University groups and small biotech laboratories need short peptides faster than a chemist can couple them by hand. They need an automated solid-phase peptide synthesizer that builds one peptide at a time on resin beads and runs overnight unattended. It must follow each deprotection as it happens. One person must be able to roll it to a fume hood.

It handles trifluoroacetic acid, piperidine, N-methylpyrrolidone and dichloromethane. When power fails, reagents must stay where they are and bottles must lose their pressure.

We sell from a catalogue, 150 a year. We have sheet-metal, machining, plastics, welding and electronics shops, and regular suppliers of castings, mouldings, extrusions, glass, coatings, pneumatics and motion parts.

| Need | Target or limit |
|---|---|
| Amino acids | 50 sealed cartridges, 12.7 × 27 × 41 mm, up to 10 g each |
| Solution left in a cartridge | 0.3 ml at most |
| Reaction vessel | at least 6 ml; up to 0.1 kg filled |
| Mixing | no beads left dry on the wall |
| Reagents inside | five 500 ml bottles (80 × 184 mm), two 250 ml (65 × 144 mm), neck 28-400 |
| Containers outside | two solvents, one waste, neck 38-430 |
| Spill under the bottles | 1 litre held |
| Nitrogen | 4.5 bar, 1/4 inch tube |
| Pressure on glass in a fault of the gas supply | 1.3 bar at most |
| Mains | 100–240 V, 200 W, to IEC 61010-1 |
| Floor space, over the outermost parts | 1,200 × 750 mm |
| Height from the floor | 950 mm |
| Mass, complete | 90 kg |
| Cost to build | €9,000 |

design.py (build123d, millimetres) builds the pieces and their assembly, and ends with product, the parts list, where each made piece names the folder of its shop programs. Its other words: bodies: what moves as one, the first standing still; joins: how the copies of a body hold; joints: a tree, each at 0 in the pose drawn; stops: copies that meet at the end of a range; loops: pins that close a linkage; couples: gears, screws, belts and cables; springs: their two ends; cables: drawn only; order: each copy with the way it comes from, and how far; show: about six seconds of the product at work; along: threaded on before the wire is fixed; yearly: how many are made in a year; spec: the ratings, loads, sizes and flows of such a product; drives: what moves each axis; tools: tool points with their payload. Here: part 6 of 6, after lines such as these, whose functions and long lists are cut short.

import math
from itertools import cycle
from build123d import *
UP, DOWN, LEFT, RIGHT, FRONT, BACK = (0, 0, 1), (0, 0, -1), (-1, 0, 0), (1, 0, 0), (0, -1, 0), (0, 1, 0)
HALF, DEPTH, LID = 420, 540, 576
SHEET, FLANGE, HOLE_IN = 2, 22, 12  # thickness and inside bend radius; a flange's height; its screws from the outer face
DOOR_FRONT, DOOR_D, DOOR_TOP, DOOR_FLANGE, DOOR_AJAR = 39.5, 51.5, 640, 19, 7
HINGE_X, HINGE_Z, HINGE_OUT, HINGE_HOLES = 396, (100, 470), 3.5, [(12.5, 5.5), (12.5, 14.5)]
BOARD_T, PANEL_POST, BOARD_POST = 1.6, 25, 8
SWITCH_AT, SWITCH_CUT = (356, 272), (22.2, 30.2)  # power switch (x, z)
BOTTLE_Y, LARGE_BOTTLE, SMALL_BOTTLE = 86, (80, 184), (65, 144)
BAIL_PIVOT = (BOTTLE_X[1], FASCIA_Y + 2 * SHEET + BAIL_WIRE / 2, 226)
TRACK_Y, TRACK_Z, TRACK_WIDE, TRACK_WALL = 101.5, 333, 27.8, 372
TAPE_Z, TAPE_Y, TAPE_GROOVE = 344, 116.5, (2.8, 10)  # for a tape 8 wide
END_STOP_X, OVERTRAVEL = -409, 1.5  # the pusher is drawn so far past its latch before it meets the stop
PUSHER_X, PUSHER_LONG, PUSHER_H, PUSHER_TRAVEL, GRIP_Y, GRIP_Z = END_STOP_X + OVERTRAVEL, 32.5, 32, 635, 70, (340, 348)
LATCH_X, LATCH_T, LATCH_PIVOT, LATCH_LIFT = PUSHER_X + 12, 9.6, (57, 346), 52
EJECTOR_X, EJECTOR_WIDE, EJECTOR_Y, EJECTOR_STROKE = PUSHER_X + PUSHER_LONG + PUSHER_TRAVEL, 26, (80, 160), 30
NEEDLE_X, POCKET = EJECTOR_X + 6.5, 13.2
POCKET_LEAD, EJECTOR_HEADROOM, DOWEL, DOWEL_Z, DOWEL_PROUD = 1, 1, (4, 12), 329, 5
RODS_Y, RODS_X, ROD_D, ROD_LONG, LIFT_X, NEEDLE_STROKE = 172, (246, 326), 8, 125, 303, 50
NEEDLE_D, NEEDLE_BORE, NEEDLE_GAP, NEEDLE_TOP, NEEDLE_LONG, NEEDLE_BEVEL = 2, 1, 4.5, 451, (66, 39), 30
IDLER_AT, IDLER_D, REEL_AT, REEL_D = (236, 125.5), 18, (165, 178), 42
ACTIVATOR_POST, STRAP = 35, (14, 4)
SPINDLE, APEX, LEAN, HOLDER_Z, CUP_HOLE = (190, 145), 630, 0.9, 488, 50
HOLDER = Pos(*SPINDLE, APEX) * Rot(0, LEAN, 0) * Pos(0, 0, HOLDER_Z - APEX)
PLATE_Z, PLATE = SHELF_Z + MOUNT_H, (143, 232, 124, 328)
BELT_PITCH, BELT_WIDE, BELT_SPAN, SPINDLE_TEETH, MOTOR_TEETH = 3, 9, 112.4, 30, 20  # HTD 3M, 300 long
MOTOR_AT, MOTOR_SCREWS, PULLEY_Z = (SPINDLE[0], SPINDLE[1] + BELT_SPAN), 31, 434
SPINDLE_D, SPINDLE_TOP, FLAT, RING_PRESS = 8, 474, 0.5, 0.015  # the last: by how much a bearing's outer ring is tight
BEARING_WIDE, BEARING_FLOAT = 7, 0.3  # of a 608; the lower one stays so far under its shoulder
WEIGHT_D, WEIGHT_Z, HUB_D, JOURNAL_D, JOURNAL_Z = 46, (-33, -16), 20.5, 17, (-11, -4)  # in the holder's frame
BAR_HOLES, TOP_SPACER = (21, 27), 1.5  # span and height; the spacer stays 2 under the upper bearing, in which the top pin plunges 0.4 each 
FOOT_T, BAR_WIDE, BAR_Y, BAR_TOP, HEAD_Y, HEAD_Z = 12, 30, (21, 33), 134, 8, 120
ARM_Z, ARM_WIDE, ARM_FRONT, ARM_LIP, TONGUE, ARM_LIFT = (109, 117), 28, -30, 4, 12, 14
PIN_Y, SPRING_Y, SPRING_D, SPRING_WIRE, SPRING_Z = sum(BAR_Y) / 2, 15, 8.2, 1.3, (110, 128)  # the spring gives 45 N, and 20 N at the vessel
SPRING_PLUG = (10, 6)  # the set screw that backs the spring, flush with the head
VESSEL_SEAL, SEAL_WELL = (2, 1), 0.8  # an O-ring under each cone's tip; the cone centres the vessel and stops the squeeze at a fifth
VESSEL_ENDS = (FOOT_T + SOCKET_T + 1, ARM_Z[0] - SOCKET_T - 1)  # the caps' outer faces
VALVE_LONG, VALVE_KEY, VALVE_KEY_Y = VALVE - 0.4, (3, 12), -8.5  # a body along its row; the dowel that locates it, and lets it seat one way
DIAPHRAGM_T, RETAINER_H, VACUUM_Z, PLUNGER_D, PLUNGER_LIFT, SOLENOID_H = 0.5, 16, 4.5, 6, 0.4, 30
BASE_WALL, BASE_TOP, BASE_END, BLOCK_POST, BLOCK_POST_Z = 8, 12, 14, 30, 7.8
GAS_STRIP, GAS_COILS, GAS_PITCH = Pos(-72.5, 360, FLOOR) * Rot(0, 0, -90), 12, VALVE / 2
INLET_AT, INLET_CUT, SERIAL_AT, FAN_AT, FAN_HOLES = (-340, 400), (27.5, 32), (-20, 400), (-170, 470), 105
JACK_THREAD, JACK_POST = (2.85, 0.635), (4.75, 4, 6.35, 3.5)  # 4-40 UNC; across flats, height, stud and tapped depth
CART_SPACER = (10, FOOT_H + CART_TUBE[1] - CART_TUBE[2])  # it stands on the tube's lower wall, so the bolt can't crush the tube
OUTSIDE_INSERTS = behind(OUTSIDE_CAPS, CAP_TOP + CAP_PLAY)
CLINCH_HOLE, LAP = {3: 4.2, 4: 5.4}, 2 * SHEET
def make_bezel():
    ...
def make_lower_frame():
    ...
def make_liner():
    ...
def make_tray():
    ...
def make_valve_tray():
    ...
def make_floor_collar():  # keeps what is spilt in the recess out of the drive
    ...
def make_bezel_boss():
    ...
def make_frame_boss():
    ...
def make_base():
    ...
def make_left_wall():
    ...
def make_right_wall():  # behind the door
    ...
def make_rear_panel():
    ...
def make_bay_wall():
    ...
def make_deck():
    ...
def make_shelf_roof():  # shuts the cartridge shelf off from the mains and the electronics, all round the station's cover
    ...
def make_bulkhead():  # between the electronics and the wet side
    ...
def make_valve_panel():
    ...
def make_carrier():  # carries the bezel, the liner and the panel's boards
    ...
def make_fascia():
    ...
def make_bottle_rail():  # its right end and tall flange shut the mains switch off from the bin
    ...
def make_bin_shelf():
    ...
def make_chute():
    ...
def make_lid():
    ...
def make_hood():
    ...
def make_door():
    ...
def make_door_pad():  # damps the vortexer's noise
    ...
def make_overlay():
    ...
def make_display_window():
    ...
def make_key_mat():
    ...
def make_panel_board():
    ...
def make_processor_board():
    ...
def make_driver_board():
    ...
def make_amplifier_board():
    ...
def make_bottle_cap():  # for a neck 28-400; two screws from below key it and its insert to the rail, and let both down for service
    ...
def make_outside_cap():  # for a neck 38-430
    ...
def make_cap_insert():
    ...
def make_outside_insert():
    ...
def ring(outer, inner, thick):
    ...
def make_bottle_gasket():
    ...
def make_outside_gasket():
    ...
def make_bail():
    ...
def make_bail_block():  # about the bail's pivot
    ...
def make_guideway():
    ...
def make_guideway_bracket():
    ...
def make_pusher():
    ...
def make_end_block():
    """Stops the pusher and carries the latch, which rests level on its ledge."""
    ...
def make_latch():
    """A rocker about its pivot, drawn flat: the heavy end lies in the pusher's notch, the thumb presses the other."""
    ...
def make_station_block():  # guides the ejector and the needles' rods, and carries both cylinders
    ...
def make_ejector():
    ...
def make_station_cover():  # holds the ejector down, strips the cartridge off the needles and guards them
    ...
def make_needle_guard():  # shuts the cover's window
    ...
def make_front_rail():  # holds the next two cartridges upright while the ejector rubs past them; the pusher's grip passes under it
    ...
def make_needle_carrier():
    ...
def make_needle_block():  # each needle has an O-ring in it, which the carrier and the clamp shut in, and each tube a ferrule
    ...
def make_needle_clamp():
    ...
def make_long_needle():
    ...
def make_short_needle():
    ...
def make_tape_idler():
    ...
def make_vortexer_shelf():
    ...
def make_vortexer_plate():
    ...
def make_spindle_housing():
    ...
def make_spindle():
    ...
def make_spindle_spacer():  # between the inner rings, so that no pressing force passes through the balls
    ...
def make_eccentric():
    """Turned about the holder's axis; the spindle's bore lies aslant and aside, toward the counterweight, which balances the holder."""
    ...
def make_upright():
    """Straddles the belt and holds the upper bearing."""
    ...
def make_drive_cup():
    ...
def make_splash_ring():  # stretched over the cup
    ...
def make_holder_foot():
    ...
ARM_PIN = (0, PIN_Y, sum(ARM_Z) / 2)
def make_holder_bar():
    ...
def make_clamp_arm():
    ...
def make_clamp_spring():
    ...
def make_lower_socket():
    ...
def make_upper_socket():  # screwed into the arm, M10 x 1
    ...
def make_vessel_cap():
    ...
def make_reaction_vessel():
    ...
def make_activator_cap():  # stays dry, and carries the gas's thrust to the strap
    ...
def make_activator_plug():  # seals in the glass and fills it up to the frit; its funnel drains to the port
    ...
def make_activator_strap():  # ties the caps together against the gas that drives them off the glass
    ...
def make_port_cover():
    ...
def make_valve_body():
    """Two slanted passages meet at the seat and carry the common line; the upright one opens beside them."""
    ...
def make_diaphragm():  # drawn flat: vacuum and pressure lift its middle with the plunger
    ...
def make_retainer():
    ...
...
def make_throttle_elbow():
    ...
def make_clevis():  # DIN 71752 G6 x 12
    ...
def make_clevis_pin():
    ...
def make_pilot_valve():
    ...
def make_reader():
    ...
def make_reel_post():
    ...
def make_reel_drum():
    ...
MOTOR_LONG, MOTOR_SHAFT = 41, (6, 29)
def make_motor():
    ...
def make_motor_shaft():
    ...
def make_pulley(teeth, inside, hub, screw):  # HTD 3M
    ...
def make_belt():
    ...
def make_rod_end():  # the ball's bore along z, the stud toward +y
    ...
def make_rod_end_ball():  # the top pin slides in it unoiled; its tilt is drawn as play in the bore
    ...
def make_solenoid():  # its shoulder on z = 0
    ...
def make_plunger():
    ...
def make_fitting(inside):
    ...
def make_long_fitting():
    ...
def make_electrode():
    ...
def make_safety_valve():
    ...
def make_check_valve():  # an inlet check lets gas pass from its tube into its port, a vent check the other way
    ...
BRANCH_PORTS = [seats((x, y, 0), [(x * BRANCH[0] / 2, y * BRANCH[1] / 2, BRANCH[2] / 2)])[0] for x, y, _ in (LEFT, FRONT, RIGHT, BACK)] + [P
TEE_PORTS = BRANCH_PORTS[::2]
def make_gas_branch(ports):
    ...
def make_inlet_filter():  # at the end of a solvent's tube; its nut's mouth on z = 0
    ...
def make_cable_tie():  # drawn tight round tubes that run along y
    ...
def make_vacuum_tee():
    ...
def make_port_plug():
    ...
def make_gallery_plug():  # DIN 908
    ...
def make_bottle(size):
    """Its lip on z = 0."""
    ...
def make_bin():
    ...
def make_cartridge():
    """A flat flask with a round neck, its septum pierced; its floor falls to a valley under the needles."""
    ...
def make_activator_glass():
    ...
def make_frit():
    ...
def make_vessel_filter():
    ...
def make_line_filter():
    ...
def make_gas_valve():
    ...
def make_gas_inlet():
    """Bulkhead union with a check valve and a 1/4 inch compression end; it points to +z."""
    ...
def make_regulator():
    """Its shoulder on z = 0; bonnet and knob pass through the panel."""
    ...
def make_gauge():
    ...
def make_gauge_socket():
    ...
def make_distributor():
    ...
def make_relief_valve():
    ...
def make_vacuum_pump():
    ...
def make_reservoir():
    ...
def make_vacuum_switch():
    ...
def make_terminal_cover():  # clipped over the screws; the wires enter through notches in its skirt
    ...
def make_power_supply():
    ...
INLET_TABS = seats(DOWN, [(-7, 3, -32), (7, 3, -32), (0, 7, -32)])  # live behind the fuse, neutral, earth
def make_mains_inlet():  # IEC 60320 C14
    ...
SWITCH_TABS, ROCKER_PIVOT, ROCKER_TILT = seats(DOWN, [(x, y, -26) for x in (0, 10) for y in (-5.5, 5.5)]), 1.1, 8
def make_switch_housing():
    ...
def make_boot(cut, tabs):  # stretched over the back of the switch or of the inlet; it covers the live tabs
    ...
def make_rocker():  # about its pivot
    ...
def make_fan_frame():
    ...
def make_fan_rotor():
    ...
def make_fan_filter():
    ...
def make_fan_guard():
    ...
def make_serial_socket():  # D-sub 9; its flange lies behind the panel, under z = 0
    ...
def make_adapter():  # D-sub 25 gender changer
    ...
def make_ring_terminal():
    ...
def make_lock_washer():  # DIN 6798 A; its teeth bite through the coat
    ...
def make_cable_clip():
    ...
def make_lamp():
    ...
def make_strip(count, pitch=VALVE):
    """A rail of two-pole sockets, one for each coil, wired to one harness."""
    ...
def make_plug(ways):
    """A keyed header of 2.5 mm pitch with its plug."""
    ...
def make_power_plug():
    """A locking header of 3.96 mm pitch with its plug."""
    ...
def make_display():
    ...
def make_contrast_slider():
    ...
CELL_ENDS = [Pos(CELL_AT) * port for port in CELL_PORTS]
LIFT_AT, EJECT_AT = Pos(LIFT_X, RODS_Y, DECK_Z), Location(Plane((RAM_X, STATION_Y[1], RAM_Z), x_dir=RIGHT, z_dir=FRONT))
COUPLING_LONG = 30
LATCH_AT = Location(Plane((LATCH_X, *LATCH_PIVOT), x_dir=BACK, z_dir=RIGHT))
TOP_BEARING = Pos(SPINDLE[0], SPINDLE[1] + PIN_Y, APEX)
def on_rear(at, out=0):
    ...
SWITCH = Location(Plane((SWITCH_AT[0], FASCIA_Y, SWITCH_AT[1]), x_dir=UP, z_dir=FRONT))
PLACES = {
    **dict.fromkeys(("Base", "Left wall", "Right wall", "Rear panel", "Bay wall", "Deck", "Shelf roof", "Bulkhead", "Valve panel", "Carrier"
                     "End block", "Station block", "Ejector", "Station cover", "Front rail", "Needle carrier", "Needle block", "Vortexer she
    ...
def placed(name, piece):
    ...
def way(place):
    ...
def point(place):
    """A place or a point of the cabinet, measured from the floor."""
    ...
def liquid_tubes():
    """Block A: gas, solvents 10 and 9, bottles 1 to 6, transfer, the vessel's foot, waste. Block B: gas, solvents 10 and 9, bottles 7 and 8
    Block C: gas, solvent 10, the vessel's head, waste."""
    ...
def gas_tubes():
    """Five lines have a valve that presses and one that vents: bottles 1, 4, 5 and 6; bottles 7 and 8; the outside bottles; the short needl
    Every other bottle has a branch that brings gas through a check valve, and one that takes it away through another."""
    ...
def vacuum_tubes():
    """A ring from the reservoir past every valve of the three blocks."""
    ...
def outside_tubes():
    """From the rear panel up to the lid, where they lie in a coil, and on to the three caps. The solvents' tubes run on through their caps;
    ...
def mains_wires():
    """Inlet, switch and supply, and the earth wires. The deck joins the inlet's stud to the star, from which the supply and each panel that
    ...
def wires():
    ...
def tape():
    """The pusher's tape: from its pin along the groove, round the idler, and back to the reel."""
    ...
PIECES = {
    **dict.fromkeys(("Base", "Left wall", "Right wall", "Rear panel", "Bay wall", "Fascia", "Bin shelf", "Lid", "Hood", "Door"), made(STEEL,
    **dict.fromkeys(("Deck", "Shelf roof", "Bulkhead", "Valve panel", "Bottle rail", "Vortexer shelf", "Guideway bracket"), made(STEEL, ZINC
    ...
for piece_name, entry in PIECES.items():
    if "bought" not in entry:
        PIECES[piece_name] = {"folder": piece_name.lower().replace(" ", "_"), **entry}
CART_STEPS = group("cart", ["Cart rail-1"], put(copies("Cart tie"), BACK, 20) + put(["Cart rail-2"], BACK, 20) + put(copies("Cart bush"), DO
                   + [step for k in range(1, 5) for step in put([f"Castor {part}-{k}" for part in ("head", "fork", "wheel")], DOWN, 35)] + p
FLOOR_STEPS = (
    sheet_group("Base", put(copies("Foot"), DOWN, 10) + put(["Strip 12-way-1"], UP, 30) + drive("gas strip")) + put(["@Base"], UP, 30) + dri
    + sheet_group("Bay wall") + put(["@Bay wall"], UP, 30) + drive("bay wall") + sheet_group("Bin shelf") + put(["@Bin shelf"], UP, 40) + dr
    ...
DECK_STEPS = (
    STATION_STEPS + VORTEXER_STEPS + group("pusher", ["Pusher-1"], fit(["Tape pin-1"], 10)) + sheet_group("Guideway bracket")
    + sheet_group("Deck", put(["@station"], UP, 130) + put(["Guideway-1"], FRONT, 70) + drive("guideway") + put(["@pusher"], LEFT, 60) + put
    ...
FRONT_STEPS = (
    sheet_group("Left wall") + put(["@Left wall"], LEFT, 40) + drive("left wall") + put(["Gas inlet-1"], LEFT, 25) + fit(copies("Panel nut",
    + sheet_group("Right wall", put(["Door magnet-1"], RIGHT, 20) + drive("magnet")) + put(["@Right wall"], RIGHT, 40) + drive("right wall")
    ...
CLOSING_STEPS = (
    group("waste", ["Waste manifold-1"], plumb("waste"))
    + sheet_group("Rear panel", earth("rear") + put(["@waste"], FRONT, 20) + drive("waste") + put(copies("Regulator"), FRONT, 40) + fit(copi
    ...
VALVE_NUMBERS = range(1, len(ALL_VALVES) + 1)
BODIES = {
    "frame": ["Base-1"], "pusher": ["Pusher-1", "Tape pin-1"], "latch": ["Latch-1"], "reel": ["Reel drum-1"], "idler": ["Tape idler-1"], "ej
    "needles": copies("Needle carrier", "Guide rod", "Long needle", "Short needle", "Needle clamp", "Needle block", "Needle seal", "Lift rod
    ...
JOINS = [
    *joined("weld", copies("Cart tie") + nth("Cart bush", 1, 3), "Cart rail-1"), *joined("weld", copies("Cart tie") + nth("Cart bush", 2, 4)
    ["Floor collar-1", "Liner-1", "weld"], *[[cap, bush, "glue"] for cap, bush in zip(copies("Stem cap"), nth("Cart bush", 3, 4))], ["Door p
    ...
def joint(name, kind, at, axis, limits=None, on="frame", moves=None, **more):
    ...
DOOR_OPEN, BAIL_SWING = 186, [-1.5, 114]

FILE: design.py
JOINTS = [
    joint("latch", "hinge", LATCH_AT, RIGHT, [0, LATCH_LIFT], holds_by="hand"),
    joint("pusher", "slide", (PUSHER_X, TRACK_Y, TRACK_Z), RIGHT, [-OVERTRAVEL, PUSHER_TRAVEL], after={"latch": LATCH_LIFT}, holds_by=["Latch-1", "Pusher-1"]),
    joint("reel", "hinge", (*REEL_AT, TAPE_Z), UP), joint("idler", "hinge", (*IDLER_AT, TAPE_Z), UP),
    joint("needles", "slide", LIFT_AT, DOWN, [0, NEEDLE_STROKE]), joint("ejector", "slide", EJECT_AT, BACK, [0, EJECTOR_STROKE]),
    joint("vortexer", "hinge", (*SPINDLE, PLATE_Z), UP, moves="spindle"), joint("rotor", "hinge", (*MOTOR_AT, PLATE_Z), UP), joint("holder", "hinge", HOLDER, way(HOLDER), on="spindle"),
    joint("arm", "hinge", HOLDER * Pos(ARM_PIN), [-value for value in Plane(HOLDER).x_dir], [0, ARM_LIFT], "holder"),
    *[joint(f"valve {k}", "slide", place, UP, [0, PLUNGER_LIFT], moves=f"plunger {k}") for k, place in enumerate(PLACES["Plunger"], 1)],
    joint("door", "hinge", (HINGE_X, DEPTH + HINGE_OUT, 0), UP, [-DOOR_AJAR, DOOR_OPEN], holds_by="hand", lifts_off=True),  # its magnet keeps it shut
    joint("bail", "hinge", BAIL_PIVOT, LEFT, BAIL_SWING, holds_by=["Bail block-1", "Bail-1"]),
    joint("rocker", "hinge", SWITCH * Pos(0, 0, ROCKER_PIVOT), Plane(SWITCH).y_dir, [0, 2 * ROCKER_TILT], holds_by=["Switch housing-1", "Rocker-1"]), joint("fan", "hinge", on_rear(FAN_AT), BACK),
    *[joint(f"insert {k}", "hinge", place, way(place), slack=True) for k, place in enumerate(OUTSIDE_INSERTS)],  # the cap is screwed onto its bottle while the insert and its tubes stand still
]
INLET_BAR, MOTOR_TORQUE, BELT_RATIO = 4.5, 0.0625, SPINDLE_TEETH / MOTOR_TEETH


def pull(size):
    """What a cylinder gives on its rod's side at the inlet's pressure, in newtons."""
    return round(INLET_BAR / 10 * math.pi / 4 * (size[0] ** 2 - 6 ** 2))


product = {
    "name": "Peptide synthesizer", "yearly": 150, "pieces": PIECES, "bodies": BODIES, "joins": JOINS, "joints": JOINTS,
    "stops": [{"joint": "pusher", "at": -OVERTRAVEL, "between": ["Pusher-1", "End block-1"]}, {"joint": "pusher", "at": PUSHER_TRAVEL, "between": ["Pusher-1", "Ejector-1"]},
              {"joint": "latch", "at": 0, "between": ["Latch-1", "End block-1"]}, {"joint": "door", "at": -DOOR_AJAR, "between": ["Door-1", "Door magnet-1"]},
              *[{"joint": name, "at": at, "between": [f"{unit} rod-1", f"{unit} cylinder-1"]} for name, unit, stroke in (("needles", "Lift", NEEDLE_STROKE), ("ejector", "Eject", EJECTOR_STROKE)) for at in (0, stroke)],
              *[{"joint": f"valve {k}", "at": at, "between": [f"Plunger-{k}", f"{seat}-{k}"]} for k in VALVE_NUMBERS for at, seat in ((0, "Diaphragm"), (PLUNGER_LIFT, "Solenoid"))]],
    "loops": [{"between": ["frame", "holder"], "type": "slot", "at": point(TOP_BEARING), "axis": list(BACK), "along": list(UP)}],  # the top pin slides and tilts in the spherical bearing
    "couples": [{"follows": "rotor", "drive": "vortexer", "between": ["Motor pulley-1", "Spindle pulley-1"], "belt": "Belt-1"},
                {"follows": "reel", "drive": "pusher", "ratio": round(360 / (math.pi * REEL_D), 3), "cable": True}],  # it is the reel's spring that pulls the pusher, and the tape turns the idler too
    "springs": [{"copy": "Clamp spring-1", "from": ["holder", point(HOLDER * Pos(0, SPRING_Y, SPRING_Z[1]))], "to": ["arm", point(HOLDER * Pos(0, SPRING_Y, SPRING_Z[0]))]}],
    "drives": [{"joint": "needles", "by": ["Lift cylinder-1", "Lift rod-1"], "rated": pull(LIFT_CYLINDER), "peak": pull(LIFT_CYLINDER), "speed": 50},
               {"joint": "ejector", "by": ["Eject cylinder-1", "Eject rod-1"], "rated": pull(EJECT_CYLINDER), "peak": pull(EJECT_CYLINDER), "speed": 30},
               {"joint": "vortexer", "by": ["Motor-1", "Motor shaft-1"], "rated": round(MOTOR_TORQUE * BELT_RATIO, 3), "peak": round(2 * MOTOR_TORQUE * BELT_RATIO, 3), "speed": 9000},
               {"joint": "fan", "by": ["Fan frame-1", "Fan rotor-1"], "rated": 0.005, "peak": 0.005, "speed": 13200},
               *[{"joint": f"valve {k}", "by": [f"Solenoid-{k}", f"Plunger-{k}"], "rated": 8, "peak": 8, "speed": 20} for k in VALVE_NUMBERS]],
    "tools": [{"on": "Reaction vessel-1", "at": point(HOLDER * Pos(0, 0, sum(VESSEL_ENDS) / 2)), "payload_kg": 0.1}, {"on": "Ejector-1", "at": point((NEEDLE_X, TRACK_Y, TRACK_Z + 20)), "payload_kg": 0.01}],
    # Mains 100-240 V, 2 A: inlet with its fuse in the live core, two-pole switch, supply, all in double-insulated wire. The switch cuts every drive; the valves then shut, but for the bottles' four vent valves, which open.
    # The shelf's roof shuts the mains off from the operator; boots cover the tabs of inlet and switch, and a cover the supply's terminals.
    # Earth: from the inlet to a stud of its own on the deck; from the star stud to supply, rear panel, lid and fascia, and from a third stud to the bottle rail.
    # Serrated washers bond both side walls to the deck, the bay wall to the rail, and the base to the bay wall. Behind the door there is only 24 V.
    # 24 V, 8.8 A from the supply: all through the fuse on the processor board, 3 A at most. 5 V, 1 A from the step-down converter on that board: logic, display, reader, amplifier; each driver board has a regulator of its own.
    # A watchdog on that board switches the 24 V of the driver boards and the motor: it drops out 0.5 s after the controller last read all three boards back, and every valve goes to rest.
    # Processor board: motor (1.1 A, 2.2 A peak; its own driver, speed and tacho), reader, reed switches, vacuum switch, serial port, panel board, amplifier with the cell's two electrodes.
    # The two reed switches of a cylinder share an input, which opens as a stroke begins and shuts again only when it has reached its end.
    # Driver board 1: the 11 coils of block A (0.13 A each) and both lamps. Driver board 2: the 12 coils of blocks B and C and both pilot valves (0.1 A). Driver board 3: the 8 gas valves and 4 vent valves (0.08 A each), the pump (0.3 A) and the fan (0.13 A).
    "cables": liquid_tubes() + gas_tubes() + vacuum_tubes() + outside_tubes() + mains_wires() + wires() + [tape()],
    "order": CART_STEPS + FLOOR_STEPS + DECK_STEPS + FRONT_STEPS + CLOSING_STEPS,
    "show": [{"move": {"latch": LATCH_LIFT, "rocker": 2 * ROCKER_TILT}, "seconds": 0.4}, {"move": {"pusher": PUSHER_TRAVEL}, "seconds": 1.5}, {"move": {"needles": NEEDLE_STROKE}, "seconds": 0.8},
             {"move": {f"valve {k}": PLUNGER_LIFT for k in (9, 10, 17, 19)}, "seconds": 0.2}, {"move": {"vortexer": 2160, "fan": 2160}, "seconds": 2, "steady": True},
             {"move": {"needles": 0, **{f"valve {k}": 0 for k in (9, 10, 17, 19)}}, "seconds": 0.8}, {"move": {"ejector": EJECTOR_STROKE}, "seconds": 0.7}],
    "spec": {"grams": 81000, "volts": 230, "watts": 200,  # the instrument's 75 kg and the cart's 6 kg
             "flows": [{"of": "solvent", "bar": 0.7, "in": point(CELL_ENDS[0]), "out": point(CELL_ENDS[1]), "bore": 1}]},
}

if __name__ == "__main__":
    assembly = Compound(children=[
        *placed("Base", make_base()),  # Base
        *placed("Left wall", make_left_wall()),  # Left wall
        *placed("Right wall", make_right_wall()),  # Right wall
        *placed("Rear panel", make_rear_panel()),  # Rear panel
        *placed("Bay wall", make_bay_wall()),  # Bay wall
        *placed("Fascia", make_fascia()),  # Fascia
        *placed("Bin shelf", make_bin_shelf()),  # Bin shelf
        *placed("Lid", make_lid()),  # Lid
        *placed("Hood", make_hood()),  # Hood
        *placed("Door", make_door()),  # Door
        *placed("Deck", make_deck()),  # Deck
        *placed("Shelf roof", make_shelf_roof()),  # Shelf roof
        *placed("Bulkhead", make_bulkhead()),  # Bulkhead
        *placed("Valve panel", make_valve_panel()),  # Valve panel
        *placed("Bottle rail", make_bottle_rail()),  # Bottle rail
        *placed("Vortexer shelf", make_vortexer_shelf()),  # Vortexer shelf
        *placed("Guideway bracket", make_guideway_bracket()),  # Guideway bracket
        *placed("Carrier", make_carrier()),  # Carrier
        *placed("Chute", make_chute()),  # Chute
        *placed("Station cover", make_station_cover()),  # Station cover
        *placed("Needle guard", make_needle_guard()),  # Needle guard
        *placed("Activator strap", make_activator_strap()),  # Activator strap
        *placed("Bail", make_bail()),  # Bail
        *placed("Long needle", make_long_needle()),  # Long needle
        *placed("Short needle", make_short_needle()),  # Short needle
        *placed("Clamp spring", make_clamp_spring()),  # Clamp spring
        *placed("Bezel", make_bezel()),  # Bezel
        *placed("Lower frame", make_lower_frame()),  # Lower frame
        *placed("Bezel boss", make_bezel_boss()),  # Bezel boss
        *placed("Frame boss", make_frame_boss()),  # Frame boss
        *placed("Liner", make_liner()),  # Liner
        *placed("Floor collar", make_floor_collar()),  # Floor collar
        *placed("Tray", make_tray()),  # Tray
        *placed("Valve tray", make_valve_tray()),  # Valve tray
        *placed("Port cover", make_port_cover()),  # Port cover
        *placed("Waste manifold", make_waste_manifold()),  # Waste manifold
        *placed("Bottle cap", make_bottle_cap()),  # Bottle cap
        *placed("Outside cap", make_outside_cap()),  # Outside cap
        *placed("Door pad", make_door_pad()),  # Door pad
        *placed("Overlay", make_overlay()),  # Overlay
        *placed("Display window", make_display_window()),  # Display window
        *placed("Key mat", make_key_mat()),  # Key mat
        *placed("Panel board", make_panel_board()),  # Panel board
        *placed("Processor board", make_processor_board()),  # Processor board
        *placed("Driver board", make_driver_board()),  # Driver board
        *placed("Amplifier board", make_amplifier_board()),  # Amplifier board
        *placed("Cap insert", make_cap_insert()),  # Cap insert
        *placed("Outside insert", make_outside_insert()),  # Outside insert
        *placed("Needle block", make_needle_block()),  # Needle block
        *placed("Valve body", make_valve_body()),  # Valve body
        *placed("Cell body", make_cell_body()),  # Cell body
        *placed("Lower socket", make_lower_socket()),  # Lower socket
        *placed("Activator cap", make_activator_cap()),  # Activator cap
        *placed("Activator plug", make_activator_plug()),  # Activator plug
        *placed("Upper socket", make_upper_socket()),  # Upper socket
        *placed("Clamp arm", make_clamp_arm()),  # Clamp arm
        *placed("Vessel cap", make_vessel_cap()),  # Vessel cap
        *placed("Reaction vessel", make_reaction_vessel()),  # Reaction vessel
        *placed("Bottle gasket", make_bottle_gasket()),  # Bottle gasket
        *placed("Outside gasket", make_outside_gasket()),  # Outside gasket
        *placed("Diaphragm", make_diaphragm()),  # Diaphragm
        *placed("Splash ring", make_splash_ring()),  # Splash ring
        *placed("Pusher", make_pusher()),  # Pusher
        *placed("End block", make_end_block()),  # End block
        *placed("Latch", make_latch()),  # Latch
        *placed("Front rail", make_front_rail()),  # Front rail
        *placed("Bail block", make_bail_block()),  # Bail block
        *placed("Tape idler", make_tape_idler()),  # Tape idler
        *placed("Ejector", make_ejector()),  # Ejector
        *placed("Guideway", make_guideway()),  # Guideway
        *placed("Valve base A", make_valve_base_a()),  # Valve base A
        *placed("Valve base B", make_valve_base_b()),  # Valve base B
        *placed("Valve base C", make_valve_base_c()),  # Valve base C
        *placed("Station block", make_station_block()),  # Station block
        *placed("Needle carrier", make_needle_carrier()),  # Needle carrier
        *placed("Needle clamp", make_needle_clamp()),  # Needle clamp
        *placed("Vortexer plate", make_vortexer_plate()),  # Vortexer plate
        *placed("Spindle housing", make_spindle_housing()),  # Spindle housing
        *placed("Upright", make_upright()),  # Upright
        *placed("Holder foot", make_holder_foot()),  # Holder foot
        *placed("Holder bar", make_holder_bar()),  # Holder bar
        *placed("Retainer", make_retainer()),  # Retainer
        *placed("Gas manifold", make_gas_manifold()),  # Gas manifold
        *placed("Acid manifold", make_acid_manifold()),  # Acid manifold
        *placed("Spindle", make_spindle()),  # Spindle
        *placed("Spindle spacer", make_spindle_spacer()),  # Spindle spacer
        *placed("Eccentric", make_eccentric()),  # Eccentric
        *placed("Drive cup", make_drive_cup()),  # Drive cup
        *placed("Cart rail", make_cart_rail()),  # Cart rail
        *placed("Cart tie", make_cart_tie()),  # Cart tie
        *placed("Cart bush", make_cart_bush()),  # Cart bush
        *placed("Button screw M3x6", make_button_screw(3, 6)),  # Button screw M3x6
        *placed("Button screw M3x8", make_button_screw(3, 8)),  # Button screw M3x8
        *placed("Button screw M4x6", make_button_screw(4, 6)),  # Button screw M4x6
        *placed("Button screw M4x8", make_button_screw(4, 8)),  # Button screw M4x8
        *placed("Button screw M4x10", make_button_screw(4, 10)),  # Button screw M4x10
        *placed("Button screw M4x12", make_button_screw(4, 12)),  # Button screw M4x12
        *placed("Button screw M4x40", make_button_screw(4, 40)),  # Button screw M4x40
        *placed("Button screw M5x10", make_button_screw(5, 10)),  # Button screw M5x10
        *placed("Button screw M6x40", make_button_screw(6, 40)),  # Button screw M6x40
        *placed("Black screw M3x6", make_button_screw(3, 6)),  # Black screw M3x6
        *placed("Black screw M3x12", make_button_screw(3, 12)),  # Black screw M3x12
        *placed("Cap screw M3x10", make_cap_screw(3, 10)),  # Cap screw M3x10
        *placed("Cap screw M3x12", make_cap_screw(3, 12)),  # Cap screw M3x12
        *placed("Cap screw M3x25", make_cap_screw(3, 25)),  # Cap screw M3x25
        *placed("Cap screw M3x30", make_cap_screw(3, 30)),  # Cap screw M3x30
        *placed("Cap screw M3x40", make_cap_screw(3, 40)),  # Cap screw M3x40
        *placed("Cap screw M4x16", make_cap_screw(4, 16)),  # Cap screw M4x16
        *placed("Cap screw M4x20", make_cap_screw(4, 20)),  # Cap screw M4x20
        *placed("Cap screw M4x50", make_cap_screw(4, 50)),  # Cap screw M4x50

        *placed("Cap screw M6x20", make_cap_screw(6, 20)),  # Cap screw M6x20
        *placed("Set screw M3x4", make_set_screw(3, 4)),  # Set screw M3x4
        *placed("Set screw M4x6", make_set_screw(4, 6)),  # Set screw M4x6
        *placed("Set screw M10x6", make_set_screw(*SPRING_PLUG)),  # Set screw M10x6
        *placed("Thin nut M6", make_nut(6, 10, 3.2)),  # Thin nut M6
        *placed("Nut M3", make_nut(3, 5.5, 2.4)),  # Nut M3
        *placed("Nut M4", make_nut(4, 7, 3.2)),  # Nut M4
        *placed("Nut M6", make_nut(6, 10, 5.2)),  # Nut M6
        *placed("Arm pin", make_rod(3, BAR_WIDE)),  # Arm pin
        *placed("Dowel", make_rod(*DOWEL)),  # Dowel
        *placed("Valve dowel", make_rod(*VALVE_KEY)),  # Valve dowel
        *placed("Spindle bearing inner", ring(12.5, SPINDLE_D, BEARING_WIDE)),  # Spindle bearing inner
        *placed("Spindle bearing outer", ring(22, 13.1, BEARING_WIDE)),  # Spindle bearing outer
        *placed("Cup bearing inner", ring(21.2, JOURNAL_D, 7)),  # Cup bearing inner
        *placed("Cup bearing outer", ring(30, 21.8, 7)),  # Cup bearing outer
        *placed("Valve seal", make_o_ring(9, 1.5)),  # Valve seal
        *placed("Activator seal", make_o_ring(18, 2)),  # Activator seal
        *placed("Needle seal", make_o_ring(NEEDLE_D, 1)),  # Needle seal
        *placed("Vessel seal", make_o_ring(*VESSEL_SEAL)),  # Vessel seal
        *placed("Foot", make_foot()),  # Foot
        *placed("Clinch nut M3", make_clinch_nut(3)),  # Clinch nut M3
        *placed("Clinch nut M4", make_clinch_nut(4)),  # Clinch nut M4
        *placed("Board standoff", ring(CLINCH_HOLE[3], 3, BOARD_POST + SHEET)),  # Board standoff
        *placed("Earth stud", make_earth_stud()),  # Earth stud
        *placed("Tape pin", make_tape_pin()),  # Tape pin
        *placed("Cylinder nut", make_nut(16, 19, CYLINDER_NUT_H)),  # Cylinder nut
        *placed("Latch screw", make_shoulder_screw(5, 10)),  # Latch screw
        *placed("Idler screw", make_shoulder_screw(5, 16)),  # Idler screw
        *placed("Top pin", make_shoulder_screw(6, 16)),  # Top pin
        *placed("Panel standoff", make_standoff(3, 5.5, PANEL_POST, 6, 6)),  # Panel standoff
        *placed("Block standoff", make_standoff(5, 8, BLOCK_POST, 8, 10)),  # Block standoff
        *placed("Activator spacer", ring(8, 4.3, ACTIVATOR_POST)),  # Activator spacer
        *placed("Coupling nut", make_nut(6, 10, COUPLING_LONG)),  # Coupling nut
        *placed("Ring nut", make_nut(20, 24, 5)),  # Ring nut
        *placed("Panel nut", make_nut(12, 15, 2.5)),  # Panel nut
        *placed("Insert circlip", make_circlip()),  # Insert circlip
        *placed("Spring stack", make_spring_stack()),  # Spring stack
        *placed("Top spacer", ring(10, 6.2, TOP_SPACER)),  # Top spacer
        *placed("Cart spacer", ring(CART_SPACER[0], 6.4, CART_SPACER[1])),  # Cart spacer
        *placed("Stem cap", make_stem_cap()),  # Stem cap
        *placed("Door pull", make_door_pull()),  # Door pull
        *placed("Shim", ring(12, SPINDLE_D, 1)),  # Shim
        *placed("Guide rod", make_rod(ROD_D, ROD_LONG)),  # Guide rod
        *placed("Guide bush", make_flanged_bush()),  # Guide bush
        *placed("Grommet", make_grommet()),  # Grommet
        *placed("Hole plug", make_hole_plug()),  # Hole plug
        *placed("Rubber mount", make_rubber_mount()),  # Rubber mount
        *placed("Door magnet", make_door_magnet()),  # Door magnet
        *placed("Frame leaf", make_frame_leaf()),  # Frame leaf
        *placed("Door leaf", make_door_leaf()),  # Door leaf
        *placed("Castor head", make_castor_head()),  # Castor head
        *placed("Castor fork", make_castor_fork()),  # Castor fork
        *placed("Castor wheel", make_castor_wheel()),  # Castor wheel
        *placed("Lift cylinder", make_cylinder(LIFT_CYLINDER)),  # Lift cylinder
        *placed("Lift rod", make_cylinder_rod(LIFT_CYLINDER)),  # Lift rod
        *placed("Lift switch", make_reed_switch(LIFT_CYLINDER)),  # Lift switch
        *placed("Eject cylinder", make_cylinder(EJECT_CYLINDER)),  # Eject cylinder
        *placed("Eject rod", make_cylinder_rod(EJECT_CYLINDER)),  # Eject rod
        *placed("Eject switch", make_reed_switch(EJECT_CYLINDER)),  # Eject switch
        *placed("Throttle elbow", make_throttle_elbow()),  # Throttle elbow
        *placed("Clevis", make_clevis()),  # Clevis
        *placed("Clevis pin", make_clevis_pin()),  # Clevis pin
        *placed("Pilot valve", make_pilot_valve()),  # Pilot valve
        *placed("Reader", make_reader()),  # Reader
        *placed("Reel post", make_reel_post()),  # Reel post
        *placed("Reel drum", make_reel_drum()),  # Reel drum
        *placed("Motor", make_motor()),  # Motor
        *placed("Motor shaft", make_motor_shaft()),  # Motor shaft
        *placed("Motor pulley", make_pulley(MOTOR_TEETH, MOTOR_SHAFT[0], 14, 3)),  # Motor pulley
        *placed("Spindle pulley", make_pulley(SPINDLE_TEETH, SPINDLE_D, 20, 4)),  # Spindle pulley
        *placed("Belt", make_belt()),  # Belt
        *placed("Rod end", make_rod_end()),  # Rod end
        *placed("Rod end ball", make_rod_end_ball()),  # Rod end ball
        *placed("Solenoid", make_solenoid()),  # Solenoid
        *placed("Plunger", make_plunger()),  # Plunger
        *placed("Fitting", make_fitting(1.7)),  # Fitting
        *placed("Black fitting", make_fitting(1.7)),  # Black fitting
        *placed("Wide fitting", make_fitting(3.3)),  # Wide fitting
        *placed("Long fitting", make_long_fitting()),  # Long fitting
        *placed("Port plug", make_port_plug()),  # Port plug
        *placed("Safety valve", make_safety_valve()),  # Safety valve
        *placed("Electrode", make_electrode()),  # Electrode
        *placed("Check valve", make_check_valve()),  # Check valve
        *placed("Vent check valve", make_check_valve()),  # Vent check valve
        *placed("Gas branch", make_gas_branch(BRANCH_PORTS)),  # Gas branch
        *placed("Gas tee", make_gas_branch(TEE_PORTS)),  # Gas tee
        *placed("Inlet filter", make_inlet_filter()),  # Inlet filter
        *placed("Cable tie", make_cable_tie()),  # Cable tie
        *placed("Vacuum tee", make_vacuum_tee()),  # Vacuum tee
        *placed("Large bottle", make_bottle(LARGE_BOTTLE)),  # Large bottle
        *placed("Small bottle", make_bottle(SMALL_BOTTLE)),  # Small bottle
        *placed("Bin", make_bin()),  # Bin
        *placed("Cartridge", make_cartridge()),  # Cartridge
        *placed("Adapter", make_adapter()),  # Adapter
        *placed("Activator glass", make_activator_glass()),  # Activator glass
        *placed("Frit", make_frit()),  # Frit
        *placed("Vessel filter", make_vessel_filter()),  # Vessel filter
        *placed("Line filter", make_line_filter()),  # Line filter
        *placed("Gas valve", make_gas_valve()),  # Gas valve
        *placed("Vent valve", make_gas_valve()),  # Vent valve
        *placed("Gallery plug", make_gallery_plug()),  # Gallery plug
        *placed("Gas inlet", make_gas_inlet()),  # Gas inlet
        *placed("Regulator", make_regulator()),  # Regulator
        *placed("Gauge", make_gauge()),  # Gauge
        *placed("Gauge socket", make_gauge_socket()),  # Gauge socket
        *placed("Distributor", make_distributor()),  # Distributor
        *placed("Relief valve", make_relief_valve()),  # Relief valve
        *placed("Vacuum pump", make_vacuum_pump()),  # Vacuum pump
        *placed("Reservoir", make_reservoir()),  # Reservoir
        *placed("Vacuum switch", make_vacuum_switch()),  # Vacuum switch
        *placed("Power supply", make_power_supply()),  # Power supply
        *placed("Terminal cover", make_terminal_cover()),  # Terminal cover
        *placed("Mains inlet", make_mains_inlet()),  # Mains inlet
        *placed("Switch housing", make_switch_housing()),  # Switch housing
        *placed("Rocker", make_rocker()),  # Rocker
        *placed("Switch boot", make_boot(SWITCH_CUT[::-1], SWITCH_TABS)),  # Switch boot
        *placed("Inlet boot", make_boot(INLET_CUT, INLET_TABS)),  # Inlet boot
        *placed("Fan frame", make_fan_frame()),  # Fan frame
        *placed("Fan rotor", make_fan_rotor()),  # Fan rotor
        *placed("Fan filter", make_fan_filter()),  # Fan filter
        *placed("Fan guard", make_fan_guard()),  # Fan guard
        *placed("Lock washer", make_lock_washer()),  # Lock washer
        *placed("Serial socket", make_serial_socket()),  # Serial socket
        *placed("Jack post", make_standoff(JACK_THREAD[0], *JACK_POST)),  # Jack post
        *placed("Ring terminal", make_ring_terminal()),  # Ring terminal
        *placed("Lamp", make_lamp()),  # Lamp
        *placed("Cable clip", make_cable_clip()),  # Cable clip
        *placed("Strip 12-way", make_strip(GAS_COILS, GAS_PITCH)),  # Strip 12-way
        *placed("Strip 11-way", make_strip(11)),  # Strip 11-way
        *placed("Strip 8-way", make_strip(8)),  # Strip 8-way
        *placed("Strip 4-way", make_strip(4)),  # Strip 4-way
        *placed("Power plug", make_power_plug()),  # Power plug
        *placed("Plug 3-way", make_plug(3)),  # Plug 3-way
        *placed("Plug 4-way", make_plug(4)),  # Plug 4-way
        *placed("Plug 5-way", make_plug(5)),  # Plug 5-way
        *placed("Plug 6-way", make_plug(6)),  # Plug 6-way
        *placed("Plug 7-way", make_plug(7)),  # Plug 7-way
        *placed("Plug 8-way", make_plug(8)),  # Plug 8-way
        *placed("Plug 9-way", make_plug(9)),  # Plug 9-way
        *placed("Plug 10-way", make_plug(10)),  # Plug 10-way
        *placed("Plug 14-way", make_plug(14)),  # Plug 14-way
        *placed("Display", make_display()),  # Display
        *placed("Contrast slider", make_contrast_slider()),  # Contrast slider
    ])
